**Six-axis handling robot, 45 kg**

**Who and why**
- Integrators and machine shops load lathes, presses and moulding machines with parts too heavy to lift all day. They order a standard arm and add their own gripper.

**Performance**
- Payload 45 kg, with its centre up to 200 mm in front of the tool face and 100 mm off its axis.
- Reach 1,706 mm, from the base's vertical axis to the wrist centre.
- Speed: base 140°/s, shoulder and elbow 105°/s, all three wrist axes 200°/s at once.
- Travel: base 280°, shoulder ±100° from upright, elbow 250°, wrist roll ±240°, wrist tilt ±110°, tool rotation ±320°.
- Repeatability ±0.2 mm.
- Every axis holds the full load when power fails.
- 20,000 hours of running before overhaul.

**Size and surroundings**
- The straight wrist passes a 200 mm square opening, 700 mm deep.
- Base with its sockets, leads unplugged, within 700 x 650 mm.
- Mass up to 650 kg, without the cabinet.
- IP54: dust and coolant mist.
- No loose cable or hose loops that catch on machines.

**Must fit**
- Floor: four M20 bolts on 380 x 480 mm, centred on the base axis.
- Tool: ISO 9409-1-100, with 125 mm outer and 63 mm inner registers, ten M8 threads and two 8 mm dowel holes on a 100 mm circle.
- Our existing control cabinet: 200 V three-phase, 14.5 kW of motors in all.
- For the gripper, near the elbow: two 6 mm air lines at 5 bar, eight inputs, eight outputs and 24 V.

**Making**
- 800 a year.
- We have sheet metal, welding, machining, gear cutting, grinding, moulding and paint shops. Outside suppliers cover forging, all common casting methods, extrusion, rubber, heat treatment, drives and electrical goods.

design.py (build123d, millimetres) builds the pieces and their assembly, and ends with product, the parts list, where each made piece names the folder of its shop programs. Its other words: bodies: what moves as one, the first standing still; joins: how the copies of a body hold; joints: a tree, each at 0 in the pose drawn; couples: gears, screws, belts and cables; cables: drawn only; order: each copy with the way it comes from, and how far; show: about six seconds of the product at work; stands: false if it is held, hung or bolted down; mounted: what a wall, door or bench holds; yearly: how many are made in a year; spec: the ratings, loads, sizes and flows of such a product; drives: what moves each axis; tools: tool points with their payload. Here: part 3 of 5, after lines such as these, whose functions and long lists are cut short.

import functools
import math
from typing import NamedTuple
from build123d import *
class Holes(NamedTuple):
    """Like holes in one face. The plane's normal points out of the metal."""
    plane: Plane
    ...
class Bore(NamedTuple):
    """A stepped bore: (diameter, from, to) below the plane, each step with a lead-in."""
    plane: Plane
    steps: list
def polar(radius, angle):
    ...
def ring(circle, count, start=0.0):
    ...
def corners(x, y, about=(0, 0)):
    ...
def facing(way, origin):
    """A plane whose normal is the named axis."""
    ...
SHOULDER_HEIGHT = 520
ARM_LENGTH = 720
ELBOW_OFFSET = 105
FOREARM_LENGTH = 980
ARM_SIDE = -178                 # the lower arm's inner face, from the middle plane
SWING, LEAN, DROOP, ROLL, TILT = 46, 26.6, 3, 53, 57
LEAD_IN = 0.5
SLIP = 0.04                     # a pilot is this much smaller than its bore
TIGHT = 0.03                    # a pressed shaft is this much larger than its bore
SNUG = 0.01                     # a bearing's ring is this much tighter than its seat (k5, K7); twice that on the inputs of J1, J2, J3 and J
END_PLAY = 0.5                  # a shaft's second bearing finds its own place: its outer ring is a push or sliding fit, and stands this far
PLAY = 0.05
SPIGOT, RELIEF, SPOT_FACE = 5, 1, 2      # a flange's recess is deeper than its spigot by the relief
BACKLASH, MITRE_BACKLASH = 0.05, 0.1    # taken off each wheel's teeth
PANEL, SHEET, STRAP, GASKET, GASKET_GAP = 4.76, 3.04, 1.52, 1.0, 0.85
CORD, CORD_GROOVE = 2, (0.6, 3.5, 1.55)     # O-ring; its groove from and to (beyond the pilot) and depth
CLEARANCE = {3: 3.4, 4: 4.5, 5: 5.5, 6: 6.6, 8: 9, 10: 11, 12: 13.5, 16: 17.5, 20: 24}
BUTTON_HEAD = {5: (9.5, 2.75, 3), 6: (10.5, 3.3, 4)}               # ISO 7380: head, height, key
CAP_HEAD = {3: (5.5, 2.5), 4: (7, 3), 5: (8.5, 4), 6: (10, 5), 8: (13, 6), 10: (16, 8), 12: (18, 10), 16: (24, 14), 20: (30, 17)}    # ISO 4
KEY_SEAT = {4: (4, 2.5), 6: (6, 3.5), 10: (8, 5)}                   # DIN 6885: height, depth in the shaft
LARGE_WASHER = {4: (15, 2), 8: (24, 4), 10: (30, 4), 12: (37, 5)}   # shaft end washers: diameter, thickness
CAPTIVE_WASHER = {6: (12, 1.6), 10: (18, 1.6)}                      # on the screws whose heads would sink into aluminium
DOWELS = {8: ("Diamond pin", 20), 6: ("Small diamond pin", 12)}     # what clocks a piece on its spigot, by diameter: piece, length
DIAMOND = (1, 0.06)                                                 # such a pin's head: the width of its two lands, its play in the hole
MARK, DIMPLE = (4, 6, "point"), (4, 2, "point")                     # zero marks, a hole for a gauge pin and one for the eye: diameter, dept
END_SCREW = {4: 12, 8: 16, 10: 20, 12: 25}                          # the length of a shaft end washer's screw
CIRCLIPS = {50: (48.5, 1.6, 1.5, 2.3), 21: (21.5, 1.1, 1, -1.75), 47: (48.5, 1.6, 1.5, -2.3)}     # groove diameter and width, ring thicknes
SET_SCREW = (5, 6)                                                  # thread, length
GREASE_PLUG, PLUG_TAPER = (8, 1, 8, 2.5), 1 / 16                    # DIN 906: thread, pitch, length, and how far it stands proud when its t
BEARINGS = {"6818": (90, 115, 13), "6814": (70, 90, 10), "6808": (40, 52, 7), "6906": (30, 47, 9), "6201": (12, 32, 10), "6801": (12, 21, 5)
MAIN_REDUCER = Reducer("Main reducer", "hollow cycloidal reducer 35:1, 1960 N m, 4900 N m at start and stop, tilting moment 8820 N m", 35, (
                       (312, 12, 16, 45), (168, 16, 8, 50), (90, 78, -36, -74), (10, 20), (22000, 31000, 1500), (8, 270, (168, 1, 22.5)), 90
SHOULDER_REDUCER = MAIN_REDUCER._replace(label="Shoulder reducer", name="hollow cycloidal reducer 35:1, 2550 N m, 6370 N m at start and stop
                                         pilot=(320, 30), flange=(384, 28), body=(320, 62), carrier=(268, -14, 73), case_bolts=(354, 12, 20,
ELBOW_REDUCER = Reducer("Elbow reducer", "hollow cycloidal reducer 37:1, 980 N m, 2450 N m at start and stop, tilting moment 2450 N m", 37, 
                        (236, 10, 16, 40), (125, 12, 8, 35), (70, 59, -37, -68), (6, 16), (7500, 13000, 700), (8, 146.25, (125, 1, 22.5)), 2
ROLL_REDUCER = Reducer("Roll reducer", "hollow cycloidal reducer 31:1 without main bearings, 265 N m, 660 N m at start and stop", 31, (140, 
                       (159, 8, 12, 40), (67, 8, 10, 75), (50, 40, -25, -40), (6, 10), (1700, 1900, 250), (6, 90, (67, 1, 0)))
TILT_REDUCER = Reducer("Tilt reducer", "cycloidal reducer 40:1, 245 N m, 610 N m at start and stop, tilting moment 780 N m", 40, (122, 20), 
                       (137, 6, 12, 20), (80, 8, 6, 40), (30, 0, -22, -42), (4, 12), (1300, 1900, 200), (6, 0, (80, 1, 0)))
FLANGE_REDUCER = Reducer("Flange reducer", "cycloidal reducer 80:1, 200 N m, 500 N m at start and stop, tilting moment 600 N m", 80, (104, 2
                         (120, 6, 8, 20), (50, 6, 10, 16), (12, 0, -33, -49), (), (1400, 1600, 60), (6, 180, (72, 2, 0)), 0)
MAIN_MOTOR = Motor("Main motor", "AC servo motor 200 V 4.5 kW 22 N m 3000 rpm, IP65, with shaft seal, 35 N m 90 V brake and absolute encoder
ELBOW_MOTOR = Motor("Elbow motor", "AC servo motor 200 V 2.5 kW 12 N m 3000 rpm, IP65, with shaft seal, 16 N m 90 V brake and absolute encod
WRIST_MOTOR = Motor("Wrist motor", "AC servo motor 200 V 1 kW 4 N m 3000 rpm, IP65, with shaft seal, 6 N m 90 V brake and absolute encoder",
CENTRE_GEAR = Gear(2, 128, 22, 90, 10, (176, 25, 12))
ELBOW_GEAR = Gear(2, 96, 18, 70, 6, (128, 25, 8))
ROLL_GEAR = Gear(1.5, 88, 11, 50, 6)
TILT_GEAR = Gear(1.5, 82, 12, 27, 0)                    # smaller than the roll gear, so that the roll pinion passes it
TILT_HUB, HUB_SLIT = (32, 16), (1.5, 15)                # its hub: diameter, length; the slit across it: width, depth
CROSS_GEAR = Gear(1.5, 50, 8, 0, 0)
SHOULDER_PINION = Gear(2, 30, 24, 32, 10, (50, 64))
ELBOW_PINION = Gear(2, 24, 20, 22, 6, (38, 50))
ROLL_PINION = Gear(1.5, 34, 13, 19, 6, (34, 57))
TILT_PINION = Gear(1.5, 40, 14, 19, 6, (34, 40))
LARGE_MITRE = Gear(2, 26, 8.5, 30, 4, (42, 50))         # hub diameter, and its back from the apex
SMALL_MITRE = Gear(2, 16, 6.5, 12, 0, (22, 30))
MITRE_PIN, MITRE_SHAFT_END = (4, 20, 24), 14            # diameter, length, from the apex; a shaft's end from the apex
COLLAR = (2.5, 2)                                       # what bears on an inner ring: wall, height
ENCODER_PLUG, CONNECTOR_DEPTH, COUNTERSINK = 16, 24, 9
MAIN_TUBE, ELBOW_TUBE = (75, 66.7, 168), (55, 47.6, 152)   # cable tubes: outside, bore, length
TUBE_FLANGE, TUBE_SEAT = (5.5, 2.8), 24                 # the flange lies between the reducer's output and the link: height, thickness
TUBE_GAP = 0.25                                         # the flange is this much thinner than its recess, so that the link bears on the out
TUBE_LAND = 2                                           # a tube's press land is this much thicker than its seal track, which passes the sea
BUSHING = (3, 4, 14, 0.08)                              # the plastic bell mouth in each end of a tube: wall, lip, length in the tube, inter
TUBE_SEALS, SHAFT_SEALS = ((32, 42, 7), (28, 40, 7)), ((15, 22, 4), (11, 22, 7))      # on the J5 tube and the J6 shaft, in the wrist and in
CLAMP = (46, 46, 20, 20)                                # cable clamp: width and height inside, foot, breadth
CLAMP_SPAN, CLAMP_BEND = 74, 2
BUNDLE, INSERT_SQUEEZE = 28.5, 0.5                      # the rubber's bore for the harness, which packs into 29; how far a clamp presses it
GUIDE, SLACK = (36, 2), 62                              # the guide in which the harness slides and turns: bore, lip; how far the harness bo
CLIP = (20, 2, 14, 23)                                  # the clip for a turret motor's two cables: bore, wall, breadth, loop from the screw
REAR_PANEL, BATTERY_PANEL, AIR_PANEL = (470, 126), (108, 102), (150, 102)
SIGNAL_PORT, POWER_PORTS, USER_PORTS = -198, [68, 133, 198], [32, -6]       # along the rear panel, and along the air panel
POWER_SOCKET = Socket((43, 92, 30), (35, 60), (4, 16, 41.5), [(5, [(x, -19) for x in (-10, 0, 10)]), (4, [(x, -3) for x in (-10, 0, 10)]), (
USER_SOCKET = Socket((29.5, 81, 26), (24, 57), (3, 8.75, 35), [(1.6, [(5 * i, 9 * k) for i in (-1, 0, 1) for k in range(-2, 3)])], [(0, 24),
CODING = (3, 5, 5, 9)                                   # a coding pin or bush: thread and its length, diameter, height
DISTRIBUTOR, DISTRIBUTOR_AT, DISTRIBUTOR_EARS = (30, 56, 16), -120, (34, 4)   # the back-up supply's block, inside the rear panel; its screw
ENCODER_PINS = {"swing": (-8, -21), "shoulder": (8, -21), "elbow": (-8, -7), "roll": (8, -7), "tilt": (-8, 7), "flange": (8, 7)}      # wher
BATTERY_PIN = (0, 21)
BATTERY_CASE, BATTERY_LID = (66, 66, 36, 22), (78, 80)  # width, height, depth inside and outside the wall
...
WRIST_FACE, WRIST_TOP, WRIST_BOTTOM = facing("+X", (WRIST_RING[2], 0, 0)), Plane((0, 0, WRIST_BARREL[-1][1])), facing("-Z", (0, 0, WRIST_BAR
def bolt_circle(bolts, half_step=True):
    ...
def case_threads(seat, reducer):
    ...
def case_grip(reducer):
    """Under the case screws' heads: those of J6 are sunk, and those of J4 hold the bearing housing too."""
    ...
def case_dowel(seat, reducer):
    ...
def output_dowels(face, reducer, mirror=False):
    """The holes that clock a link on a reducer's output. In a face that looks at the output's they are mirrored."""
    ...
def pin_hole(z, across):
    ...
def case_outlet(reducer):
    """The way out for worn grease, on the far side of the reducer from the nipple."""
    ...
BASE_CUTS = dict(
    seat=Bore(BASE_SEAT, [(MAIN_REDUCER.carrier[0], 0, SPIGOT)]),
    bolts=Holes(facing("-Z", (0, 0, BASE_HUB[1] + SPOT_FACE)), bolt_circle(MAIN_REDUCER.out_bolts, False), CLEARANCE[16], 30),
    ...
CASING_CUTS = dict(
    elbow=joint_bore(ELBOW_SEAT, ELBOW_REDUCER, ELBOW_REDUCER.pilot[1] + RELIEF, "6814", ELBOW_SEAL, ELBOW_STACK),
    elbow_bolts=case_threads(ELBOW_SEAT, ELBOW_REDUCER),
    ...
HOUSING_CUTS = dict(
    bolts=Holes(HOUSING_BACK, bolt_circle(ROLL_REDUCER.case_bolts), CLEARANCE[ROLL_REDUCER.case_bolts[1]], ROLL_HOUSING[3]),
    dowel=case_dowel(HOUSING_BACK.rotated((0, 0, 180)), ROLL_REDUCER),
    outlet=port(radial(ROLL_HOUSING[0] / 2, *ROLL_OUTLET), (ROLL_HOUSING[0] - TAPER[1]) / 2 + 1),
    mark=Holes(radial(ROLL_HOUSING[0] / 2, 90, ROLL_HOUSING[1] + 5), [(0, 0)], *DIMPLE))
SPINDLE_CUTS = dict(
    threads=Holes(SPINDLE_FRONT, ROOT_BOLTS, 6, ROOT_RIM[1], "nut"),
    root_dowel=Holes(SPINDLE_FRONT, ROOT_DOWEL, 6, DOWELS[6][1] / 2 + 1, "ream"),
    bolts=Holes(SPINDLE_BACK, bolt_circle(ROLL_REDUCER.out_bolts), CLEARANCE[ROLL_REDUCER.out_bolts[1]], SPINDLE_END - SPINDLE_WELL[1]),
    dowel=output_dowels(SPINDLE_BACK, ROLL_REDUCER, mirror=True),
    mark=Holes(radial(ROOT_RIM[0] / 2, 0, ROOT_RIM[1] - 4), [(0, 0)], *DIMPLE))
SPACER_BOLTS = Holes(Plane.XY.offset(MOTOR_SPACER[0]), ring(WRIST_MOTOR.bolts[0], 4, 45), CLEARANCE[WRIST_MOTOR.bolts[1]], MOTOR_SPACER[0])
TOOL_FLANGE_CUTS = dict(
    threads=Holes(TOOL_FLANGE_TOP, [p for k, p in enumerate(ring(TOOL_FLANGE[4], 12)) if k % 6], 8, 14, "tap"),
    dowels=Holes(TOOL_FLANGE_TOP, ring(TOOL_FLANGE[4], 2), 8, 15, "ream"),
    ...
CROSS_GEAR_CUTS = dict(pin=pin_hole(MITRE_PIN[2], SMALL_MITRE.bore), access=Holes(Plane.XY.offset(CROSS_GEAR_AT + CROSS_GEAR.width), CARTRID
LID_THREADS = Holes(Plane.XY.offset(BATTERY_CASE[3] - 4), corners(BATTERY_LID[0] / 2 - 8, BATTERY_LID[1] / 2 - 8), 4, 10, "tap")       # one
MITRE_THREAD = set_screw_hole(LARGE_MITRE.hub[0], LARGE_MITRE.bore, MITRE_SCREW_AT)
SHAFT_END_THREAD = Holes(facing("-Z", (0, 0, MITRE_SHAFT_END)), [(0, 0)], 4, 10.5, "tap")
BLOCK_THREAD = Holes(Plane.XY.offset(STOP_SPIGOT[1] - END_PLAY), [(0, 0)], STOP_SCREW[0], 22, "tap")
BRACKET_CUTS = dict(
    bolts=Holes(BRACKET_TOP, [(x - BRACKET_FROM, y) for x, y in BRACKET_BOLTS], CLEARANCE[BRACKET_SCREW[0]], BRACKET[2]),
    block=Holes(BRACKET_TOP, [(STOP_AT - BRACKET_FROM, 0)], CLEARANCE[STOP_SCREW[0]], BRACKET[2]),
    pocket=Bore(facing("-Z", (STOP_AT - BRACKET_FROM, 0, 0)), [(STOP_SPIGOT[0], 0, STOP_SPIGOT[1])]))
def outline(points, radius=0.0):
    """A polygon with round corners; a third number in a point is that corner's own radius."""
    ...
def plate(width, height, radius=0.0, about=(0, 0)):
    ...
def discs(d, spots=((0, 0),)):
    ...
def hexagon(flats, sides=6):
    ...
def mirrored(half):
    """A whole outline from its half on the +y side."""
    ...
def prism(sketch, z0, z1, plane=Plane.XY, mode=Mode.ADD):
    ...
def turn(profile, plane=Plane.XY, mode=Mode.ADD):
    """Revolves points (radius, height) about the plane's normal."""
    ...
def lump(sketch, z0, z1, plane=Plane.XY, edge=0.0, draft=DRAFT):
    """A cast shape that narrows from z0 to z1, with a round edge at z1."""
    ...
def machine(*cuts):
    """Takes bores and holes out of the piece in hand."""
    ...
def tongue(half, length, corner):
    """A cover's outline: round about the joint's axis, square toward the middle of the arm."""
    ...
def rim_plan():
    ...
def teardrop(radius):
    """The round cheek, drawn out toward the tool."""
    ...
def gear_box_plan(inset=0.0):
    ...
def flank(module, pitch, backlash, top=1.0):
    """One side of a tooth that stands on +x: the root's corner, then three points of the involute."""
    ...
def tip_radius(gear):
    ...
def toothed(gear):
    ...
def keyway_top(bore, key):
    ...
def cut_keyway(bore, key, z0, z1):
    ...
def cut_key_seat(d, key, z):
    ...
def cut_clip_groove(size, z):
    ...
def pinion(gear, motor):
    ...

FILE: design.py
def make_shoulder_pinion():
    return pinion(SHOULDER_PINION, MAIN_MOTOR)


def make_elbow_pinion():
    return pinion(ELBOW_PINION, ELBOW_MOTOR)


def make_roll_pinion():
    return pinion(ROLL_PINION, WRIST_MOTOR)


def make_tilt_pinion():
    return pinion(TILT_PINION, WRIST_MOTOR)


def wheel_profile(gear):
    """A wheel's outside and bore. The large ones have a collar for the bearing's inner ring."""
    bore, tip, top = gear.bore / 2, tip_radius(gear), gear.width + COLLAR[1] * bool(gear.hub)
    collar = [(bore + COLLAR[0], gear.width), (bore + COLLAR[0], top)] * bool(gear.hub)
    return [(tip, 0), (tip, gear.width), *collar], [(bore + LEAD_IN, top), (bore, top - LEAD_IN), (bore, LEAD_IN), (bore + LEAD_IN, 0)]


def wheel_holes(gear):
    circle, d, count = gear.hub
    return Holes(Plane.XY.offset(gear.width), ring(circle, count, 180 / count), d, gear.width)


def wheel(gear):
    (outside, bore), boss = wheel_profile(gear), gear.bore / 2 + 10
    with BuildPart() as hub:
        turn([(boss, 0), (boss, gear.width), *outside[2:], *bore])
        cut_keyway(gear.bore, gear.key, 0, gear.width + COLLAR[1])
    with BuildPart() as part:
        prism(toothed(gear) - discs(2 * boss), 0, gear.width)
        add(hub.part)
        if gear.hub:
            machine(wheel_holes(gear))
    return part.part


def make_centre_gear():
    return wheel(CENTRE_GEAR)


def make_elbow_gear():
    return wheel(ELBOW_GEAR)


def make_roll_gear():
    return wheel(ROLL_GEAR)


def tilt_gear_profile():
    """The J5 wheel's hub and bore."""
    hub, top, bore = TILT_HUB[0] / 2, TILT_GEAR.width + TILT_HUB[1], TILT_GEAR.bore / 2
    return [(hub, TILT_GEAR.width), (hub, top - LEAD_IN), (hub - LEAD_IN, top)], [(bore + LEAD_IN, top), (bore, top - LEAD_IN), (bore, LEAD_IN), (bore + LEAD_IN, 0)]


def make_tilt_gear():
    (hub, bore), boss, (slit, depth) = tilt_gear_profile(), TILT_HUB[0] / 2 + 10, HUB_SLIT
    top = hub[-1][1]
    with BuildPart() as gear:
        turn([(boss, 0), (boss, TILT_GEAR.width), *hub, *bore])
        prism(plate(2 * boss, slit), top - depth, top, mode=Mode.SUBTRACT)
        prism(toothed(TILT_GEAR) - discs(2 * boss), 0, TILT_GEAR.width)
    return gear.part


def cross_gear_shaft():
    shaft = (SMALL_MITRE.bore + SNUG) / 2
    return [(shaft - LEAD_IN, MITRE_SHAFT_END), (shaft, MITRE_SHAFT_END + LEAD_IN), (shaft, CARTRIDGE_TOP), (shaft + COLLAR[0], CARTRIDGE_TOP), (shaft + COLLAR[0], CROSS_GEAR_AT)]


def make_cross_gear():
    with BuildPart() as gear:
        turn([(0, MITRE_SHAFT_END), *cross_gear_shaft(), (0, CROSS_GEAR_AT)])
        machine(CROSS_GEAR_CUTS["pin"])
        prism(toothed(CROSS_GEAR), CROSS_GEAR_AT, CROSS_GEAR_AT + CROSS_GEAR.width)
        machine(CROSS_GEAR_CUTS["access"])
    return gear.part


def mitre_floor(gear):
    """The radius of a mitre gear's front face, and its distance from the apex."""
    cone, depth = gear.module * gear.teeth / math.sqrt(2), 1.5 * gear.module
    return tuple((1 - gear.width / cone) * (cone + side * depth) / math.sqrt(2) for side in (-1, 1))


def mitre(gear):
    """A bought straight mitre gear; the origin is its cone's apex."""
    cone, (hub, back), m = gear.module * gear.teeth / math.sqrt(2), gear.hub, gear.module
    toe, bore = 1 - gear.width / cone, gear.bore / 2

    def spot(rise, share=1.0):
        return share * (cone + rise) / math.sqrt(2), share * (cone - rise) / math.sqrt(2)

    def gap(share):
        side = [Vector(p).rotate(Axis.Z, -90 * math.sqrt(2) / gear.teeth) for p in flank(m, cone, MITRE_BACKLASH, 1.2)]
        root, *involute = [share * (p - Vector(cone, 0)) for p in side]
        with BuildSketch(Plane(Vector(1, 0, 1) * share * cone / math.sqrt(2), x_dir=(1, 0, -1), z_dir=(1, 0, 1))) as section:
            with BuildLine():
                Polyline((root.X, 0), root, involute[0])
                ThreePointArc(*involute)
                Line(involute[-1], (involute[-1].X, 0))
                mirror(about=Plane.XZ)
            make_face()
        return section.sketch

    heel, floor = spot(-2 * m), mitre_floor(gear)
    with BuildPart() as cutter:
        loft([gap(toe - 0.05), gap(1.05)], ruled=True)
    with BuildPart() as part:
        turn([(bore, floor[1]), floor, spot(m, toe), spot(m), heel, (hub / 2, heel[1]), (hub / 2, back - LEAD_IN), (bore + COLLAR[0], back - LEAD_IN), (bore + COLLAR[0], back), (bore, back)])
        with PolarLocations(0, gear.teeth, 180 / gear.teeth):
            add(cutter.part, mode=Mode.SUBTRACT)
        if gear.key:
            cut_keyway(gear.bore, gear.key, 0, back)
        else:
            machine(pin_hole(MITRE_PIN[2], hub))
        if gear is LARGE_MITRE:
            machine(MITRE_THREAD)
    return part.part


# Turned pieces
def cable_tube_profile(tube):
    outside, bore, length = tube[0] / 2, tube[1] / 2, tube[2]
    rim, thickness, land = outside + TUBE_FLANGE[0], TUBE_FLANGE[1], outside + TUBE_LAND / 2
    return [(rim - LEAD_IN, 0), (rim, LEAD_IN), (rim, thickness), (land, thickness), (land, TUBE_SEAT - 3), (outside, TUBE_SEAT), (outside, length - 3), (outside - 1, length)], [(bore + 1, length), (bore, length - 1), (bore, 1), (bore + 1, 0)]


def cable_tube(tube):
    with BuildPart() as part:
        turn(sum(cable_tube_profile(tube), []))
    return part.part


def make_main_tube():
    return cable_tube(MAIN_TUBE)


def make_elbow_tube():
    return cable_tube(ELBOW_TUBE)


def stepped(steps, end):
    """A shaft's outline from (diameter, from) steps, with a lead-in on every rise of more than 2 mm in diameter."""
    points, last = [], 0
    for d, z in steps:
        points += [(last / 2, z)] * bool(last) + ([(d / 2 - LEAD_IN, z), (d / 2, z + LEAD_IN)] if d > last + 4 * LEAD_IN else [(d / 2, z)])
        last = d
    return points + [(last / 2, end - LEAD_IN), (last / 2 - LEAD_IN, end)]


def tilt_shaft_profile():
    """The J5 drive tube. Toward each end every seat is smaller than the one before, so that no ring is pressed over a seal's track.
    Its bore carries the J6 shaft: a thrust pair in front, a floating bearing behind, and a seal in each mouth."""
    (start, end), (journal, _, width), body = TILT_SHAFT_ENDS, BEARINGS["6906"], TILT_SHAFT[0] / 2
    journal, seat, shoulder, behind = (journal + SNUG) / 2, (TILT_GEAR.bore - SLIP / 2) / 2, LARGE_MITRE.hub[1] + width, ROOT_BEARING_AT + width + 1
    front_track, rear_track = (seal[0] / 2 for seal in TUBE_SEALS)
    outside = [(journal - LEAD_IN, start), (journal, start + LEAD_IN), (journal, shoulder), (front_track - 0.3, shoulder), (front_track, shoulder + 1), (front_track, SLEEVE_SEAL_END + 3), (body, SLEEVE_SEAL_END + 5),
               (body, ROOT_BEARING_AT), (journal, ROOT_BEARING_AT), (journal, behind), (rear_track, behind + 2), (rear_track, TILT_GEAR_AT - LEAD_IN), (seat, TILT_GEAR_AT), (seat, end - LEAD_IN), (seat - LEAD_IN, end)]
    bore, rear, front = TILT_SHAFT[1] / 2, (BEARINGS["6801"][1] + SNUG) / 2, (BEARINGS["6801"][1] - SNUG) / 2
    (_, front_mouth, front_depth), (_, rear_mouth, rear_depth) = SHAFT_SEALS
    return outside, [(rear_mouth / 2 + LEAD_IN, end), (rear_mouth / 2, end - LEAD_IN), (rear_mouth / 2, end - rear_depth), (rear, end - rear_depth - LEAD_IN), (rear, STEADY_AT - END_PLAY), (bore, STEADY_AT - END_PLAY),
                     (bore, THRUST_PAIR[2]), (front, THRUST_PAIR[2]), (front, start + front_depth + LEAD_IN), (front_mouth / 2, start + front_depth), (front_mouth / 2, start + LEAD_IN), (front_mouth / 2 + LEAD_IN, start)]


def make_tilt_shaft():
    with BuildPart() as shaft:
        turn(sum(tilt_shaft_profile(), []))
        cut_clip_groove(*THRUST_CLIP)
        cut_key_seat(*TILT_SHAFT_KEY)
    return shaft.part


def flange_shaft_profile():
    (start, end), (journal, _, width), track, seat = FLANGE_SHAFT_ENDS, BEARINGS["6801"], SHAFT_SEALS[1][0] / 2, (COUPLING_BORE - SLIP / 2) / 2
    body = stepped([(journal + SNUG / 2, start), (SHAFT_COLLAR, THRUST_PAIR[2]), (FLANGE_SHAFT, THRUST_PAIR[2] + COLLAR[1]), (SHAFT_COLLAR, STEADY_AT - COLLAR[1]), (journal + SNUG / 2, STEADY_AT)], STEADY_AT + width + 1)
    return body[:-1] + [(track, STEADY_AT + width + 1), (track, COUPLING_AT), (seat, COUPLING_AT + LEAD_IN), (seat, end - LEAD_IN), (seat - LEAD_IN, end)]


def make_flange_shaft():
    start, end = FLANGE_SHAFT_ENDS
    with BuildPart() as shaft:
        turn([(0, start), *flange_shaft_profile(), (0, end)])
        cut_key_seat(*FLANGE_SHAFT_KEY)
        machine(SHAFT_END_THREAD)
    return shaft.part


def mouthed(steps, end):
    """A bore's outline from (diameter, from) steps that narrow toward the end, each with a lead-in."""
    points, way = [], math.copysign(LEAD_IN, end - steps[0][1])
    for (d, z), (_, to) in zip(steps, [*steps[1:], (0, end)]):
        points += [(d / 2 + LEAD_IN, z), (d / 2, z + way), (d / 2, to)]
    return points


def roll_housing_profile():
    """Its outside from the front, and its bore from each end to the rib between the cups."""
    (d, start, end, flange), cup, rim = ROLL_HOUSING, TAPER[1] - 2 * SNUG, ROLL_REDUCER.flange[0] / 2
    spigot, reach = ROLL_REDUCER.body[0], ROLL_REDUCER.body[1] - ROLL_REDUCER.flange[1]
    return ([(d / 2 - LEAD_IN, start), (d / 2, start + LEAD_IN), (d / 2, end - flange), (rim - 1, end - flange), (rim, end - flange + 1), (rim, end)],
            mouthed([(ROLL_SEAL[1], start), (cup, start + ROLL_SEAL[2])], TAPERS_AT[0] + TAPER[2]) + [(TAPER_RIB / 2, TAPERS_AT[0] + TAPER[2])],
            mouthed([(spigot + SLIP, end), (cup, end - reach - RELIEF)], TAPERS_AT[1]) + [(TAPER_RIB / 2, TAPERS_AT[1])])


def make_roll_housing():
    outside, front, rear = roll_housing_profile()
    with BuildPart() as housing:
        turn(outside + rear + front[::-1])
        machine(*HOUSING_CUTS.values())
    return housing.part


def roll_spindle_profile():
    """Its outside from the rear, and its bore from each end to the throat: in front the forearm's recess, the screws' well and the seat in which the J5 tube's bearing floats, behind that tube's seal."""
    (rim, thickness), (_, slide, width), (_, seal, depth) = ROOT_RIM, BEARINGS["6906"], TUBE_SEALS[1]
    journal, track, floor = SPINDLE_JOURNAL / 2, ROLL_SEAL[0] / 2, ROOT_BEARING_AT - ROOT_FACE + width + 2 * END_PLAY
    return ([(journal - LEAD_IN, SPINDLE_END), (journal, SPINDLE_END - LEAD_IN), (journal, TAPERS_AT[0] + 0.4), (journal + 0.4, TAPERS_AT[0]), (track - 1, TAPERS_AT[0]), (track, TAPERS_AT[0] - 2), (track, thickness),
             (rim / 2 - LEAD_IN, thickness), (rim / 2, thickness - LEAD_IN), (rim / 2, 0)],
            mouthed([(ROOT_PILOT, 0), (SPINDLE_WELL[0], SPIGOT + RELIEF), (slide + 2 * SNUG, SPINDLE_WELL[1])], floor) + [(SPINDLE_THROAT / 2, floor)],
            mouthed([(seal, SPINDLE_END)], SPINDLE_END - depth) + [(SPINDLE_THROAT / 2, SPINDLE_END - depth)])


def make_roll_spindle():
    outside, front, rear = roll_spindle_profile()
    with BuildPart() as spindle:
        turn(outside + front + rear[::-1])
        cut_cord_groove(ROOT_PILOT)
        machine(*SPINDLE_CUTS.values())
    return spindle.part


def motor_spacer_profile():
    """Its outside from the spigot, and its bore from the motor's side. The spigot is in the gear case before the coupling's jaws meet."""
    (length, spigot, bore, d), (pilot, height) = MOTOR_SPACER, WRIST_MOTOR.pilot
    return stepped([(pilot - 2 * PLAY, -spigot), (d, 0)], length), mouthed([(pilot, length), (bore, length - height - RELIEF)], -spigot)


def make_motor_spacer():
    square, (start, width) = WRIST_MOTOR.flange[0], SPACER_GROOVE
    with BuildPart() as spacer:
        turn(sum(motor_spacer_profile(), []))
        prism(discs(WRIST_MOTOR.pilot[0]) - discs(WRIST_MOTOR.pilot[0] - 2 * CORD_GROOVE[2]), start, start + width, mode=Mode.SUBTRACT)
        prism(plate(square, square), -MOTOR_SPACER[1], MOTOR_SPACER[0], mode=Mode.INTERSECT)
        machine(SPACER_BOLTS)
    return spacer.part


def neck_sleeve_profile():
    """It is pressed in at both ends, with its nose right round the bearing; behind that sits the J5 tube's front seal."""
    _, seat, width = BEARINGS["6906"]
    shoulder, start, seat = LARGE_MITRE.hub[1] + width, NECK_SLEEVE[0][1], seat - 2 * SNUG
    rebate = (SLEEVE_CORD + CORD - 0.5, WRIST_RING[2] - SPIGOT - CORD_GROOVE[2])        # for the O-ring under the forearm's spigot
    return (stepped([*NECK_SLEEVE, rebate], SLEEVE_END),
            [(SLEEVE_BORE / 2, SLEEVE_END), (SLEEVE_BORE / 2, SLEEVE_SEAL_END), *mouthed([(seat, start), (TUBE_SEALS[0][1], shoulder)], SLEEVE_SEAL_END)[::-1]])


def make_neck_sleeve():
    with BuildPart() as sleeve:
        turn(sum(neck_sleeve_profile(), []))
        cut_clip_groove(*SLEEVE_CLIP)
    return sleeve.part


def cartridge_profile():
    d, start, flange, _, throat = CARTRIDGE
    (_, seat, width), top = BEARINGS["6201"], CARTRIDGE_TOP
    outside, seat = stepped([(BEARINGS["6808"][0] + SNUG, start), (d - SLIP, WRIST_TOP.origin.Z + 1), (flange, GEAR_BOX_Z[1])], top), seat - SNUG
    half = [(seat / 2 + LEAD_IN, 0), (seat / 2, LEAD_IN), (seat / 2, width), (throat / 2, width)]
    return outside, [(r, top - z) for r, z in half] + [(r, start + z) for r, z in reversed(half)]

def make_cartridge():
    with BuildPart() as cartridge:
        turn(sum(cartridge_profile(), []))
        prism(discs(CARTRIDGE[0]) - discs(CARTRIDGE[0] - 2 * CORD_GROOVE[2]), CARTRIDGE_GROOVE[0], sum(CARTRIDGE_GROOVE), mode=Mode.SUBTRACT)
        with Locations(Plane.XY.offset(CARTRIDGE_TOP)), Locations(*CARTRIDGE_SCREWS):
            CounterSinkHole(CLEARANCE[4] / 2, COUNTERSINK / 2, CARTRIDGE[3], 90)
    return cartridge.part


def tool_flange_profile():
    d, height, recess, depth, _ = TOOL_FLANGE
    seat = FLANGE_REDUCER.carrier[0] / 2
    return ([(0, SPIGOT), (seat, SPIGOT), (seat, LEAD_IN), (seat + LEAD_IN, 0)], [(d / 2 - 1, 0), (d / 2, 1), (d / 2, height - 1), (d / 2 - 1, height)],
            [(recess / 2 + LEAD_IN, height), (recess / 2, height - LEAD_IN), (recess / 2, height - depth), (0, height - depth)])


def make_tool_flange():
    with BuildPart() as flange:
        turn(sum(tool_flange_profile(), []))
        machine(*TOOL_FLANGE_CUTS.values())
    return flange.part


def bracket_plan():
    length, width, _ = BRACKET
    return outline(mirrored([(0, BRACKET_NOSE / 2, 12), (0.6 * length, width / 2, 20), (length, width / 2, 5)]))


def make_stop_bracket():
    with BuildPart() as bracket:
        prism(bracket_plan(), 0, BRACKET[2])
        machine(*BRACKET_CUTS.values())
    return bracket.part


# Sheet pieces
def blank(shape, thickness, *holes):
    with BuildPart() as part:
        prism(shape, 0, thickness)
        for hole in holes:
            prism(hole, 0, thickness, mode=Mode.SUBTRACT)
    return part.part


def make_lower_cover():
    return blank(tongue(*LOWER_COVER, 16), SHEET, discs(CLEARANCE[6], COVER_SCREWS), discs(5, [COVER_PORT]))


def make_upper_cover():
    return blank(tongue(*UPPER_COVER, 8), SHEET, discs(CLEARANCE[6], COVER_SCREWS), discs(6, UPPER_COVER_THREADS))


def make_gear_cover():
    return blank(gear_box_plan(), SHEET, discs(CLEARANCE[6], GEAR_COVER_SCREWS))


def make_tilt_cover():
    return blank(teardrop(CHEEK_RADIUS), SHEET, discs(CLEARANCE[5], TILT_COVER_SCREWS), discs(6, TILT_COVER_THREADS))


def make_rear_panel():
    return blank(plate(*REAR_PANEL, 6), PANEL, discs(CLEARANCE[6], BASE_CUTS["rear"].spots), discs(POWER_SOCKET.screws[0], REAR_PANEL_THREADS + DISTRIBUTOR_THREADS),
                 *[plate(*POWER_SOCKET.cutout, 3, (x, 0)) for x in (SIGNAL_PORT, *POWER_PORTS)])


def make_air_panel():
    return blank(plate(*AIR_PANEL, 6), PANEL, discs(CLEARANCE[6], BASE_CUTS["air"].spots), discs(AIR_FITTING[0] + 0.5, AIR_PORTS), discs(USER_SOCKET.screws[0], AIR_PANEL_THREADS),
                 *[plate(*USER_SOCKET.cutout, 3, (x, 0)) for x in USER_PORTS])


def make_tool_panel():
    return blank(plate(*TOOL_PANEL, 6), PANEL, discs(CLEARANCE[6], CASING_CUTS["panel"].spots), discs(AIR_FITTING[0] + 0.5, TOOL_PORTS), discs(SOCKET[1] + 0.5, [TOOL_SOCKET]), discs(4, TOOL_PANEL_THREADS))


def make_harness_plate():
    return blank(plate(*HARNESS_PLATE, 20), SHEET, discs(CLEARANCE[6], HARNESS_SCREWS), discs(GROMMET[0]))


def make_cable_clamp():
    width, height, foot, breadth = CLAMP
    inner, outer, toe = width / 2, width / 2 + STRAP, width / 2 + STRAP + foot
    half = [(inner, height, CLAMP_BEND), (inner, 0, CLAMP_BEND + STRAP), (toe, 0), (toe, STRAP), (outer, STRAP, CLAMP_BEND), (outer, height + STRAP, CLAMP_BEND + STRAP)]
    with BuildPart() as clamp:
        prism(outline(half + [(-p[0], *p[1:]) for p in reversed(half)]), -breadth / 2, breadth / 2, Plane.XZ)
        prism(discs(CLEARANCE[6], CLAMP_SCREWS), 0, STRAP, mode=Mode.SUBTRACT)
    return clamp.part


def make_elbow_gasket():
    return blank(rim_plan(), GASKET, discs(CLEARANCE[6], RIM_SCREWS), plate(RIM[0] - 2 * RIM_WIDTH, RIM[1] - 2 * RIM_WIDTH, 16))


def make_wrist_gasket():
    return blank(gear_box_plan(), GASKET, discs(CLEARANCE[6], GEAR_COVER_SCREWS), discs(GEAR_ROOM, [(0, 0), (-CROSS_DISTANCE, 0)]))


def make_tilt_gasket():
    return blank(teardrop(CHEEK_RADIUS), GASKET, discs(CLEARANCE[5], TILT_COVER_SCREWS), discs(CLEARANCE[6], TILT_COVER_THREADS))


def make_stop_pad():
    return blank(plate(*STOP_PAD[:2], 3), STOP_PAD[2])


def cut_cord_groove(pilot, face=Plane.XY):
    near, far, depth = CORD_GROOVE
    turn([(pilot / 2 + near, 0), (pilot / 2 + far, 0), (pilot / 2 + far, depth), (pilot / 2 + near, depth)], face, Mode.SUBTRACT)


def cut_zero_groove(d, angle, z0, z1):
    """A half-round groove in a rim. At the axis's zero, a gauge pin lies in it and in the next link's mark."""
    prism(discs(MARK[0], [polar(d / 2, angle)]), z0, z1, mode=Mode.SUBTRACT)


def carrier_profile(reducer, play):
    radius, start, end = (reducer.carrier[0] - SLIP) / 2 + play, *reducer.carrier[1:]
    return [(radius, start), (radius, 1 - play), (radius + 4, 1 - play), (radius + 4, 7 + play), (radius, 7 + play), (radius, end - LEAD_IN), (radius - LEAD_IN, end)]


def sun_profile(reducer, play):
    radius, rib = reducer.shaft[0] / 2 + 3 + play, -13 * (reducer is ROLL_REDUCER)
    return [(radius, reducer.shaft[2]), (radius, rib - 2 - play), (radius + 3, rib - 2 - play), (radius + 3, rib + 2 + play), (radius, rib + 2 + play), (radius, rib + 4 + play)]


def reducer_case(reducer):
    (pilot, depth), (flange, height), thread = reducer.pilot, reducer.flange, reducer.case_bolts[1]
    body, top = reducer.body or reducer.flange
    spots = case_threads(Plane.XY, reducer).spots
    with BuildPart() as case:
        turn([(0, -depth), ((pilot - SLIP) / 2 - 1, -depth), ((pilot - SLIP) / 2, 1 - depth), ((pilot - SLIP) / 2, 0), (flange / 2, 0), (flange / 2, height - 1), (flange / 2 - 1, height), (0, height)])
        if reducer.body:
            prism(discs(body), 0, top)
        bore = carrier_profile(reducer, PLAY)[1:5]
        turn([(0, -depth - 1), (bore[0][0], -depth - 1), *bore, (bore[0][0], top + 1), (0, top + 1)], mode=Mode.SUBTRACT)
        cut_cord_groove(pilot)
        prism(discs(CLEARANCE[thread], spots), 0, height, mode=Mode.SUBTRACT)
        if case_grip(reducer) < height:
            prism(discs(CAP_HEAD[thread][0] + 1, spots), case_grip(reducer), height, mode=Mode.SUBTRACT)
        machine(case_dowel(Plane.XY.offset(height), reducer)._replace(depth=height))
        if reducer.outlet:
            machine(case_outlet(reducer))
        if reducer is ROLL_REDUCER:
            prism(discs(TAPER[1] - 1), height - 2, top, mode=Mode.SUBTRACT)
            cut_cord_groove(body, facing("-Z", (0, 0, height)))
        if reducer.mark is not None:
            cut_zero_groove(flange, reducer.mark, 0, height)
    return case.part


def output_holes(reducer):
    """The holes in the output's face: tapped, but for the J5 reducer's, which is bolted through."""
    _, thread, _, length = reducer.out_bolts
    face, spots = Plane.XY.offset(reducer.carrier[2]), bolt_circle(reducer.out_bolts, reducer not in (MAIN_REDUCER, SHOULDER_REDUCER, ELBOW_REDUCER))
    if reducer is TILT_REDUCER:
        return [Holes(face, spots, CLEARANCE[thread], reducer.carrier[2] - reducer.carrier[1]), Holes(face, spots, CAP_HEAD[thread][0] + 1, thread, "flat")]
    return [Holes(face, spots, thread, 2 * thread + 1, "tap")]


def carrier_dowels(reducer):
    """The dowel holes in the output's face; the J5 reducer's link lies on its inner end."""
    _, start, end = reducer.carrier
    return output_dowels(facing("-Z", (0, 0, start)), reducer, mirror=True) if reducer is TILT_REDUCER else output_dowels(Plane.XY.offset(end), reducer)


def reducer_output(reducer, tube=None):
    (d, start, end), (shaft, bore, shoulder, _) = reducer.carrier, reducer.shaft
    sun = sun_profile(reducer, PLAY)
    with BuildPart() as output:
        turn([(0, start), *carrier_profile(reducer, 0), (0, end)])
        if reducer.rim:
            prism(discs(reducer.rim[0]), *reducer.rim[1:])
        if bore:
            crank = (d / 2 - sun[0][0]) / 2
            prism(discs(2 * crank - 1, ring(d - 2 * crank, 3)), shoulder + 4, start)
            prism(discs(bore), shoulder, end - TUBE_SEAT * bool(tube), mode=Mode.SUBTRACT)
        turn([(0, shoulder), *sun, (0, sun[-1][1])], mode=Mode.SUBTRACT)
        if tube:
            machine(Bore(Plane.XY.offset(end), [(tube[0] + 2 * TUBE_FLANGE[0] + 1, 0, TUBE_FLANGE[1] + TUBE_GAP), (tube[0] + TUBE_LAND - 2 * TIGHT, TUBE_FLANGE[1] + TUBE_GAP, TUBE_SEAT)]))
        if reducer is ROLL_REDUCER:
            machine(Bore(Plane.XY.offset(reducer.rim[2]), [(SPINDLE_JOURNAL + SLIP, 0, reducer.rim[2] - end)]))
            for pilot in SPINDLE_CORDS:
                cut_cord_groove(pilot, facing("-Z", (0, 0, end)))
        if reducer is TILT_REDUCER:
            prism(discs(LARGE_MITRE.hub[0] + 2), start, shoulder, mode=Mode.SUBTRACT)
            cut_cord_groove(TILT_CORD, Plane.XY.offset(start))
        machine(*output_holes(reducer), carrier_dowels(reducer))
    return output.part


def input_key(reducer):
    shaft, _, shoulder, _ = reducer.shaft
    return shaft, reducer.key, min(shoulder, reducer.carrier[1]) - reducer.key[1] / 2 - 0.5


def reducer_input(reducer):
    shaft, bore, shoulder, end = reducer.shaft
    sun, seat = sun_profile(reducer, 0), (shaft - SLIP / 2 if reducer is ROLL_REDUCER else shaft + 2 * SNUG * bool(reducer.key)) / 2
    with BuildPart() as part:
        turn([(bore / 2, end), (seat - LEAD_IN, end), (seat, end + LEAD_IN), (seat, shoulder), *sun, (bore / 2, sun[-1][1])])
        if reducer.key:
            cut_key_seat(*input_key(reducer))
        else:
            machine(pin_hole(shoulder + MITRE_PIN[2] - SMALL_MITRE.hub[1], shaft))
        if reducer is ROLL_REDUCER:
            cut_clip_groove(*ROLL_CLIP)
    return part.part


def rotor_profile(motor, play):
    """The rotor inside its motor: journals, magnet core, brake disc and the encoder's stub."""
    journal, (flats, stator, brake), front = motor.shaft[0] / 2 + 3 + play, motor.body, motor.flange[1] + 12
    core, disc = flats / 4 + 10 * play, (stator + brake) / 2
    return [(journal, -motor.shaft[1]), (journal, front - play), (core, front - play), (core, stator - 15 + play), (journal, stator - 15 + play), (journal, disc - 4 - play), (core + flats / 8, disc - 4 - play),
            (core + flats / 8, disc + 4 + play), (journal, disc + 4 + play), (journal, brake - 6 + play), (5 + play, brake - 6 + play), (5 + play, brake + 15 + play), (0, brake + 15 + play)]


def cut_rotor_room(motor):
    turn([(0, -motor.shaft[1]), *rotor_profile(motor, PLAY)], mode=Mode.SUBTRACT)


def power_plug(motor):
    """Where the power and brake cable leaves its angled plug."""
    (d, way), (flats, stator, _) = motor.plug, motor.body
    return Plane((flats / 2 + d / 2 + 4, -flats / 8, stator - d + way * 1.3 * d), x_dir=(1, 0, 0), z_dir=(0, 0, way))


def encoder_plug(motor):
    d, end = motor.cap
    middle = (motor.body[2] + end) / 2
    if motor.plug[1] > 0:
        return Plane((d / 2 + 12, 12, middle + 22), x_dir=(1, 0, 0), z_dir=(0, 0, 1))
    return facing("+X", (d / 2 + 26, 14, middle))


def angled_plug(outlet, d, root):
    """An angled round plug and its socket, which stands on the motor at the radius root."""
    knee = outlet.offset(-1.3 * d).origin
    prism(discs(d), root - knee.X, 0, facing("+X", knee))
    turn([(0, -1.85 * d), (0.54 * d, -1.85 * d, 0.3 * d), (0.54 * d, -0.4 * d), (0.35 * d, 0), (0, 0)], outlet)


def motor_stator(motor):
    (square, thickness), (pilot, height), (circle, thread, _) = motor.flange, motor.pilot, motor.bolts
    with BuildPart() as stator:
        prism(plate(square, square, square / 16), 0, thickness)
        turn([(0, -height), ((pilot - SLIP) / 2 - LEAD_IN, -height), ((pilot - SLIP) / 2, LEAD_IN - height), ((pilot - SLIP) / 2, 0), (0, 0)])
        prism(hexagon(motor.body[0], 8), thickness, motor.body[1])
        angled_plug(power_plug(motor), motor.plug[0], motor.body[0] / 2 - 8)
        prism(discs(CLEARANCE[thread], ring(circle, 4, 45)), 0, thickness, mode=Mode.SUBTRACT)
        cut_cord_groove(pilot)
        cut_rotor_room(motor)
    return stator.part


def motor_brake(motor):
    with BuildPart() as brake:
        prism(hexagon(motor.body[0], 8), *motor.body[1:])
        chamfer(brake.edges().group_by(Axis.Z)[-1], motor.body[0] / 24)
        cut_rotor_room(motor)
    return brake.part


def motor_encoder(motor):
    (d, end), start = motor.cap, motor.body[2]
    with BuildPart() as encoder:
        turn([(0, start), (d / 2, start), (d / 2 - 2, end, 5), (0, end)])
        if motor.plug[1] > 0:
            angled_plug(encoder_plug(motor), ENCODER_PLUG, d / 2 - 10)
        else:
            turn([(0, -36), (ENCODER_PLUG / 2 + 2, -36), (ENCODER_PLUG / 2 + 2, -8), (ENCODER_PLUG / 2 - 2, 0), (0, 0)], encoder_plug(motor))
        cut_rotor_room(motor)
    return encoder.part


def rotor_key(motor):
    d, shoulder, end, _ = motor.shaft
    return d, motor.key, -(shoulder + end) / 2


def rotor_thread(motor):
    _, _, end, thread = motor.shaft
    return Holes(facing("-Z", (0, 0, -end)), [(0, 0)], thread, 2.25 * thread, "tap")


def motor_rotor(motor):
    d, shoulder, end, _ = motor.shaft
    with BuildPart() as rotor:
        turn([(0, -end), (d / 2 - LEAD_IN, -end), (d / 2, LEAD_IN - end), (d / 2, -shoulder), *rotor_profile(motor, 0)])
        cut_key_seat(*rotor_key(motor))
        machine(rotor_thread(motor))
    return rotor.part


def pinch_thread(collar):
    """The thread beyond a collar's slit, which lies along +x."""
    radius, _ = collar.seat
    return Holes(facing("+Y", (radius, -HUB_SLIT[0] / 2, collar.width / 2)), [(0, 0)], collar.screw[0], math.sqrt(collar.d ** 2 / 4 - (radius - collar.screw[0] / 2) ** 2), "nut")


def pinch_seat(collar):
    return facing("+Y", (*collar.seat, collar.width / 2))


def clamp_collar(collar, bore):
    (thread, _), seat = collar.screw, pinch_seat(collar)
    with BuildPart() as part:
        turn([(bore / 2 + LEAD_IN, 0), (collar.d / 2, 0), (collar.d / 2, collar.width), (bore / 2, collar.width), (bore / 2, LEAD_IN)])
        prism(plate(collar.d, HUB_SLIT[0], about=(collar.d / 2, 0)), 0, collar.width, mode=Mode.SUBTRACT)
        prism(discs(CAP_HEAD[thread][0] + 0.5), 0, collar.d, seat, Mode.SUBTRACT)
        machine(Holes(seat, [(0, 0)], CLEARANCE[thread], collar.seat[1]), pinch_thread(collar))
    return part.part


def sectors(count, start):
    """Jaws of the coupling, or arms of its spider: 30 degrees each."""
    with BuildSketch() as sketch:
        with PolarLocations(0, count, start):
            Polygon((0, 0), polar(COUPLING.d, -15), polar(COUPLING.d, 15), align=None)
        add(discs(COUPLING.d) - discs(SPIDER[1]), mode=Mode.INTERSECT)
    return sketch.sketch


def coupling_hub(bore, key=0):
    with BuildPart() as hub:
        add(clamp_collar(COUPLING, bore))
        prism(sectors(3, 60), COUPLING.width, COUPLING.width + SPIDER[2] + SPIDER[3])
        chamfer(hub.edges().group_by(Axis.Z)[-1].filter_by(GeomType.LINE), 1)
        if key:
            prism(plate(keyway_top(bore, key), key, about=(-keyway_top(bore, key) / 2, 0)), 0, COUPLING.width, mode=Mode.SUBTRACT)
    return hub.part


def spider():
    (bore, ring_d, thickness, _), (d, height, circle) = SPIDER, SPIDER_NUB
    with BuildPart() as part:
        prism(sectors(6, 30) + (discs(ring_d) - discs(bore)), 0, thickness)
        prism(discs(d, ring(circle, 6, 30)), -height, thickness + height)
    return part.part


def bush(bore, outside, width):
    with BuildPart() as part:
        turn([(bore / 2, 0), (outside / 2, 0), (outside / 2, width), (bore / 2, width)])
    return part.part


def bearing_ring(size, outer):
    bore, outside, width = BEARINGS[size]
    play, back = 2 * PLAY * outer, (outside if outer else bore) / 2
    land, crown, near, far = bore / 2 + 0.16 * (outside - bore) + play, bore / 2 + 0.32 * (outside - bore) + play, width / 4 - play, 3 * width / 4 + play
    with BuildPart() as part:
        turn([(back, 0), (land, 0), (land, near), (crown, near), (crown, far), (land, far), (land, width), (back, width)])
    return part.part


def taper_ring(outer):
    """The cup, or the cone with its rollers; the cone's back face is at the origin."""
    bore, outside, width, cup = TAPER
    wide, narrow = outside / 2 - 3 - PLAY * (not outer), outside / 2 - 7.5 - PLAY * (not outer)
    with BuildPart() as part:
        turn([(wide, width - cup), (narrow, width), *([(outside / 2, width), (outside / 2, width - cup)] if outer else [(bore / 2, width), (bore / 2, 1), (bore / 2 + 1, 0), (wide - 2, 0)])])
    return part.part


def lip_seal(bore, outside, width):
    """Its open side, which faces the grease, is on top. A narrow one has thinner walls."""
    shaft, seat, k = bore / 2, outside / 2 + 0.1, min(1, (outside - bore) / 12)
    with BuildPart() as seal:
        turn([(shaft + k, 0), (seat, 0), (seat, width), (seat - 2 * k, width), (seat - 2 * k, 2 * k), (shaft + 3.5 * k, 2 * k), (shaft + 2.5 * k, width - k), (shaft + 0.6 * k, width - k), (shaft - 0.3 * k, width - 2.5 * k), (shaft + k, width / 4)])
    return seal.part


def o_ring(pilot):
    with BuildPart() as cord:
        Torus(pilot / 2 + CORD, CORD / 2)
    return cord.part


def circlip(size):
    bottom, _, thickness, breadth = CIRCLIPS[size]
    with BuildPart() as clip:
        add(bush(*sorted((bottom, bottom + 2 * breadth)), thickness))
        prism(plate(size, size / 8, about=(-size / 2, 0)), 0, thickness, mode=Mode.SUBTRACT)
    return clip.part


def parallel_key(width, length):
    with BuildPart() as key:
        with BuildSketch():
            SlotOverall(length, width)
        extrude(amount=KEY_SEAT[width][0])
    return key.part


def dowel(d, length):
    with BuildPart() as pin:
        turn([(0, 0), (0.4 * d, 0), (d / 2, d / 10), (d / 2, length - d / 10), (0.4 * d, length), (0, length)])
    return pin.part


def diamond_pin(d):
    """Its round shank, p6 in a hole reamed H7, is always tight and cannot turn. Its head bears on two lands, toward +y and -y, and is relieved along x."""
    (_, length), (land, play) = DOWELS[d], DIAMOND
    shank, head, tip, neck = (d + 2 * SNUG) / 2, (d - play) / 2, 0.4 * d, length / 2 - LEAD_IN
    peak = head / (1 - land / 2 / tip)
    with BuildPart() as pin:
        turn([(0, 0), (tip, 0), (shank, d / 10), (shank, neck), (head, neck), (head, length - d / 10), (tip, length), (0, length)])
        prism(discs(2 * d) - outline([(tip, 0), (0, peak), (-tip, 0), (0, -peak)]), neck, length, mode=Mode.SUBTRACT)
    return pin.part


def screw(d, length, head, key, height):
    with BuildPart() as part:
        turn([(0, -length), (d / 2 - 0.4, -length), (d / 2, 0.4 - length), *head, (0, height)])
        prism(hexagon(key), height - 0.45 * d, height, mode=Mode.SUBTRACT)
    return part.part


def cap_screw(d, length):
    head, key = CAP_HEAD[d]
    return screw(d, length, [(d / 2, 0), (head / 2, 0), (head / 2, 0.9 * d), (head / 2 - 0.1 * d, d)], key, d)


def washer_screw(d, length):
    """A cap screw with a captive washer; the origin is under the washer."""
    (head, key), (washer, seat) = CAP_HEAD[d], CAPTIVE_WASHER[d]
    return screw(d, length - seat, [(d / 2, 0), (washer / 2, 0), (washer / 2, seat), (head / 2, seat), (head / 2, seat + 0.9 * d), (head / 2 - 0.1 * d, seat + d)], key, seat + d)


def button_screw(d, length):
    head, height, key = BUTTON_HEAD[d]
    return screw(d, length, [(d / 2, 0), (head / 2, 0), (head / 2, 0.15 * height), (0.42 * head, 0.6 * height), (0.25 * head, height)], key, height)


def sunk_screw(length):
    return screw(4, length, [(2, 2 - 4.48), (4.48, 0)], 2.5, 0)


def set_screw(d, length):
    return screw(d, length, [(d / 2, 0)], d / 2, 0)


def grease_plug():
    """The origin is where its taper thread has the full diameter, at the mouth of its port."""
    d, _, length, proud = GREASE_PLUG
    return screw(d, length - proud, [(d / 2, 0), ((d + PLUG_TAPER * proud) / 2, proud)], d / 2, proud)


def cable_insert():
    width, height, _, breadth = CLAMP
    with BuildPart() as insert:
        prism(plate(width, height + INSERT_SQUEEZE, CLAMP_BEND + 1, (0, (height + INSERT_SQUEEZE) / 2)) - discs(BUNDLE, [(0, height / 2)]), -breadth / 2, breadth / 2, Plane.XZ)
    return insert.part


def cable_guide():
    (width, height, _, breadth), (bore, lip) = CLAMP, GUIDE
    end, axis = breadth / 2 + lip, Plane.XZ.shift_origin((0, 0, height / 2))
    with BuildPart() as guide:
        prism(plate(width + 2 * lip, height + lip, CLAMP_BEND + 1, (0, (height + lip) / 2)), -end, end, Plane.XZ)
        prism(plate(2 * width, 4 * height) - plate(width, 2 * height, CLAMP_BEND + 1), -breadth / 2 - 0.2, breadth / 2 + 0.2, Plane.XZ, Mode.SUBTRACT)
        turn([(0, -end), (bore / 2 + 3, -end), (bore / 2, 5 - end, 6), (bore / 2, end - 5, 6), (bore / 2 + 3, end), (0, end)], axis, Mode.SUBTRACT)
    return guide.part


def tube_bushing(tube):
    (outside, bore, _), (wall, lip, length, tight) = tube, BUSHING
    seat, rim = (bore + tight) / 2, outside / 2 - 0.5
    with BuildPart() as bushing:
        turn([(bore / 2 - wall, lip, lip), (rim, lip, 1), (rim, 0), (seat, 0), (seat, 2 - length), (seat - 1, -length), (bore / 2 - wall, -length, 1.5)])
    return bushing.part


def cable_clip():
    bore, wall, breadth, reach = CLIP
    loop = [(reach, bore / 2 + wall)]
    with BuildPart() as clip:
        prism(discs(bore + 2 * wall, loop), -breadth / 2, breadth / 2, Plane.XZ)
        prism(plate(reach + breadth / 2, breadth, about=((reach - breadth / 2) / 2, 0)) - discs(CLEARANCE[6]), 0, wall)
        prism(discs(bore, loop), -breadth / 2, breadth / 2, Plane.XZ, Mode.SUBTRACT)
    return clip.part


def grommet():
    (hole, rim, lip), bore = GROMMET, BUNDLE / 2
    with BuildPart() as part:
        turn([(bore, -lip), (rim / 2, -lip, 1), (rim / 2, 0), (hole / 2, 0), (hole / 2, SHEET), (rim / 2, SHEET), (rim / 2, SHEET + lip, 1), (bore, SHEET + lip)])
    return part.part


def earth_lug():
    eye, thickness, length, barrel = EARTH_LUG
    with BuildPart() as lug:
        prism(discs(eye) + plate(length, barrel, about=(length / 2, 0)) - discs(CLEARANCE[6]), 0, thickness)
        prism(discs(barrel), -length / 2, 0, facing("+X", (length, 0, (thickness + barrel) / 2)))
    return lug.part


def thin_nut():
    with BuildPart() as nut:
        prism(hexagon(18), 0, 6)
        prism(discs(AIR_FITTING[0]), 0, 6, mode=Mode.SUBTRACT)
    return nut.part


def air_fitting():
    thread, flats, outside, inside = AIR_FITTING
    with BuildPart() as fitting:
        prism(hexagon(flats), 0, 6)
        turn([(0, -inside), (thread / 2, -inside), (thread / 2, 6), (7, 6), (7, outside - 3), (5, outside), (0, outside)])
        prism(discs(6), -inside, outside, mode=Mode.SUBTRACT)
    return fitting.part


def grease_nipple():
    with BuildPart() as nipple:
        prism(hexagon(7), 0, 3)
        turn([(0, -5), (3, -5), (3, 3), (2.1, 5), (3.25, 8, 1.5), (2, 10.5), (0, 10.5)])
    return nipple.part


def coding_threads(socket):
    return Holes(Plane.XY.offset(socket.size[2] - 10), socket.keys, CODING[0], CODING[1] + 1, "tap")

def coding_part(pin):
    thread, length, d, height = CODING
    with BuildPart() as part:
        tip = [(d / 2, 2), (thread / 2, 2), (thread / 2, height - 1), (thread / 2 - 1, height), (0, height)] if pin else [(d / 2, height), (thread / 2 + 0.1, height), (thread / 2 + 0.1, 2), (0, 2)]
        turn([(0, -length), (thread / 2, -length), (thread / 2, 0), (d / 2, 0), *tip])
    return part.part


def distributor():
    (width, length, height), (reach, ear) = DISTRIBUTOR, DISTRIBUTOR_EARS
    with BuildPart() as block:
        prism(plate(width / 2, 2 * reach + 10, 4) - discs(CLEARANCE[4], [(0, -reach), (0, reach)]), -ear, 0)
        prism(plate(width, length, 2), 3 - height, 0)
        for spot in (*ENCODER_PINS.values(), BATTERY_PIN):
            prism(plate(10, 7, 1, spot), -height, 3 - height)
    return block.part


def connector(socket):
    (width, length, height), (thread, *spacing) = socket.size, socket.screws
    with BuildPart() as part:
        prism(plate(width, length, 4), 0, 4)
        prism(plate(width - 2, length - 19, 5), 4, height)
        prism(plate(width - 8, length - 26, 3), height - 10, height, mode=Mode.SUBTRACT)
        for d, spots in socket.pins:
            prism(discs(d, spots), height - 10, height - 2)
        # Two locking levers, as stirrups round the ends
        prism(plate(width + 2, length + 6, 5) - plate(width - 2, length - 1, 2) - plate(2 * width, length / 3), height - 8, height - 2)
        prism(plate(socket.cutout[0] - 1, socket.cutout[1] - 1, 3), -CONNECTOR_DEPTH, 0)
        prism(discs(CLEARANCE[thread], corners(*spacing)), 0, 4, mode=Mode.SUBTRACT)
        machine(coding_threads(socket))
    return part.part


def tool_socket():
    flange, shell, height = SOCKET
    with BuildPart() as socket:
        prism(plate(flange, flange, 4), 0, 3)
        prism(discs(shell), -CONNECTOR_DEPTH, height)
        prism(discs(shell - 5), 8, height, mode=Mode.SUBTRACT)
        prism(discs(1.6, ring(8, 6) + ring(17, 12)), 8, height - 3)
        prism(discs(CLEARANCE[4], SOCKET_SCREWS), 0, 3, mode=Mode.SUBTRACT)
    return socket.part


def battery_box():
    width, height, inside, outside = BATTERY_CASE
    with BuildPart() as box:
        prism(plate(*BATTERY_PANEL, 8), 0, SHEET)
        prism(plate(width, height, 8), -inside, 0)
        prism(plate(*BATTERY_LID, 10), SHEET, outside - 4)
        prism(discs(CELL[0] + 0.3, CELLS), outside - 4 - CELL[1], outside, mode=Mode.SUBTRACT)
        prism(discs(CLEARANCE[6], BASE_CUTS["battery"].spots), 0, SHEET, mode=Mode.SUBTRACT)
        machine(LID_THREADS)
    return box.part


def battery_lid():
    with BuildPart() as lid:
        add(lump(plate(*BATTERY_LID, 10), 0, 4, edge=2))
        prism(discs(CLEARANCE[4], LID_THREADS.spots), 0, 4, mode=Mode.SUBTRACT)
    return lid.part


def cell():
    with BuildPart() as part:
        turn([(0, 0), (CELL[0] / 2, 0, 1), (CELL[0] / 2, CELL[1] - 1.5, 1), (3.5, CELL[1] - 1.5), (3.5, CELL[1]), (0, CELL[1])])
    return part.part


def bumper():
    d, height = BUMPER
    with BuildPart() as part:
        turn([(0, -10), (4, -10), (4, 0), (d / 2, 0), (d / 2, height, 4), (0, height)])
    return part.part


def buffer():
    (d, height), (core, depth, seat), hole = BUFFER, BUFFER_SPIGOT, CLEARANCE[BUFFER_SCREW[0]] / 2
    core, end = (core - SLIP) / 2, RELIEF - depth
    with BuildPart() as part:
        turn([(hole, end), (core - 1, end), (core, end + 1), (core, 0), (d / 2, 0), (d / 2, height, 4), (11, height, 2), (11, seat), (hole, seat)])
    return part.part


def stop_block():
    with BuildPart() as block:
        add(lump(plate(*STOP_BLOCK[:2], 5), 0, -STOP_BLOCK[2], edge=3))
        core, top = (STOP_SPIGOT[0] - SLIP) / 2, BLOCK_THREAD.plane.origin.Z
        turn([(0, 0), (core, 0), (core, top - 1), (core - 1, top), (0, top)])
        machine(BLOCK_THREAD)
    return block.part


# Where the links stand
FLIP = Rot(180, 0, 0)
BASE = Rot(0, 0, SWING)
TURRET = Location()
ARM = Plane((0, ARM_SIDE, SHOULDER_HEIGHT), x_dir=Vector(0, 0, 1).rotate(Axis.Y, LEAN), z_dir=(0, -1, 0)).location
ELBOW = Pos((ARM * Pos(ARM_LENGTH, 0, ARM_SIDE)).position) * Rot(0, -DROOP, 0)
FORE = ELBOW * Pos(-FOREARM_LENGTH, 0, ELBOW_OFFSET) * Rot(ROLL, 0, 0)
FORK = FORE * Rot(0, 0, TILT)
ALONG = FORE * facing("+X", (0, 0, 0)).location

PLACES, BODIES, JOINS, JOINTS, COUPLES, MOTORS = {}, {"base": []}, [], [], [], {}


def up(frame, z):
    return frame * Pos(0, 0, z)


def numbers(vector):
    return [round(v, 4) for v in vector]


def copy_of(piece, body, place, pressed=()):
    PLACES.setdefault(piece, []).append(place)
    name = f"{piece}-{len(PLACES[piece])}"
    BODIES.setdefault(body, []).append(name)
    JOINS.extend([name, other, "press"] for other in pressed)
    return name


def put(copies, frame=None, travel=0):
    """A step of assembly: the copies come down the frame's z."""
    return {"put": copies, **({"from": numbers(Plane(frame).z_dir), "travel": travel} if frame else {})}


def fit(piece, body, place, travel, pressed=(), under=False):
    return put([copy_of(piece, body, place, pressed)], place * FLIP if under else place, travel)


def group(name, steps, frame, travel):
    return [{"group": name, "steps": steps}, put([f"@{name}"], frame, travel)]


def screws(d, length, body, frame, spots, grip, kind="Cap"):
    return put([copy_of(f"{kind} screw M{d}x{length}", body, frame * Pos(*spot, grip)) for spot in spots], frame, length + 5)


def singly(step, frame):
    """Screws that are brought in one by one from the side, close under what stands over them."""
    steps, way = [], Vector(step["from"])
    for name in step["put"]:
        piece, number = name.rsplit("-", 1)
        out = PLACES[piece][int(number) - 1].position - frame.position
        steps.append({"put": [name], "path": [numbers(way * step["travel"]), numbers((out - way * out.dot(way)).normalized() * 80)]})
    return steps


def covered(piece, body, frame, holes, length=12, gap=0.0):
    """A sheet cover and its button head screws."""
    face = up(frame * holes.plane.location, gap)
    return [fit(piece, body, face, 60), screws(holes.d, length, body, face, holes.spots, SHEET, "Button")]


def clamped(body, frame, holes, clips=False, lining="Cable insert"):
    """A clamp that squeezes a slit rubber insert round the harness, or lies between the lips of a guide; in the base its screws hold two clips too."""
    face = frame * holes.plane.location
    steps = [fit(lining, body, face, 100), fit("Cable clamp", body, face, 100)]
    if lining == "Cable insert":
        JOINS.append([*steps[0]["put"], *steps[1]["put"], "clamp"])
    if clips:
        steps += [fit("Cable clip", body, face * Pos(*spot, STRAP) * Rot(0, 0, turned), 100) for spot, turned in zip(holes.spots, (180, 0))]
    return steps + [screws(6, 12, body, face, holes.spots, STRAP + CLIP[1] * clips)]


def dowelled(body, frame, holes, host, spigot=True):
    """Diamond pins, pressed half their length into the host with their lands across the line to the spigot. Where there is no spigot, the first is a round dowel.
    They only locate: the screws carry the torque by friction, on degreased faces."""
    face, (piece, length) = frame * holes.plane.location, DOWELS[holes.d]
    return put([copy_of(piece if spigot or k else "Dowel", body, face * Pos(x, y, -length / 2) * Rot(0, 0, math.degrees(math.atan2(y, x))), [host]) for k, (x, y) in enumerate(holes.spots)], face, 30)


def end_screw(thread, body, floor):
    """A washer and its screw, which draw a gear against its shaft's shoulder."""
    return [fit(f"Washer M{thread}", body, floor, 60), screws(thread, END_SCREW[thread], body, floor, [(0, 0)], LARGE_WASHER[thread][1]) | {"travel": 70}]


def screwed(piece, body, place, grip):
    return [fit(piece, body, place, 30), screws(6, 12, body, place, [(0, 0)], grip)]


def plug(body, frame, holes):
    _, pitch, length, proud = GREASE_PLUG
    return fit("Grease plug", body, frame * holes.plane.location * Pos(*holes.spots[0], length - proud + 1.5 * pitch - holes.depth), 20)


def locked(body, frame, holes):
    """A set screw, run down onto its shaft."""
    return fit("Set screw M{}x{}".format(*SET_SCREW), body, up(frame * holes.plane.location, SET_SCREW[1] + 1 - holes.depth), 20)
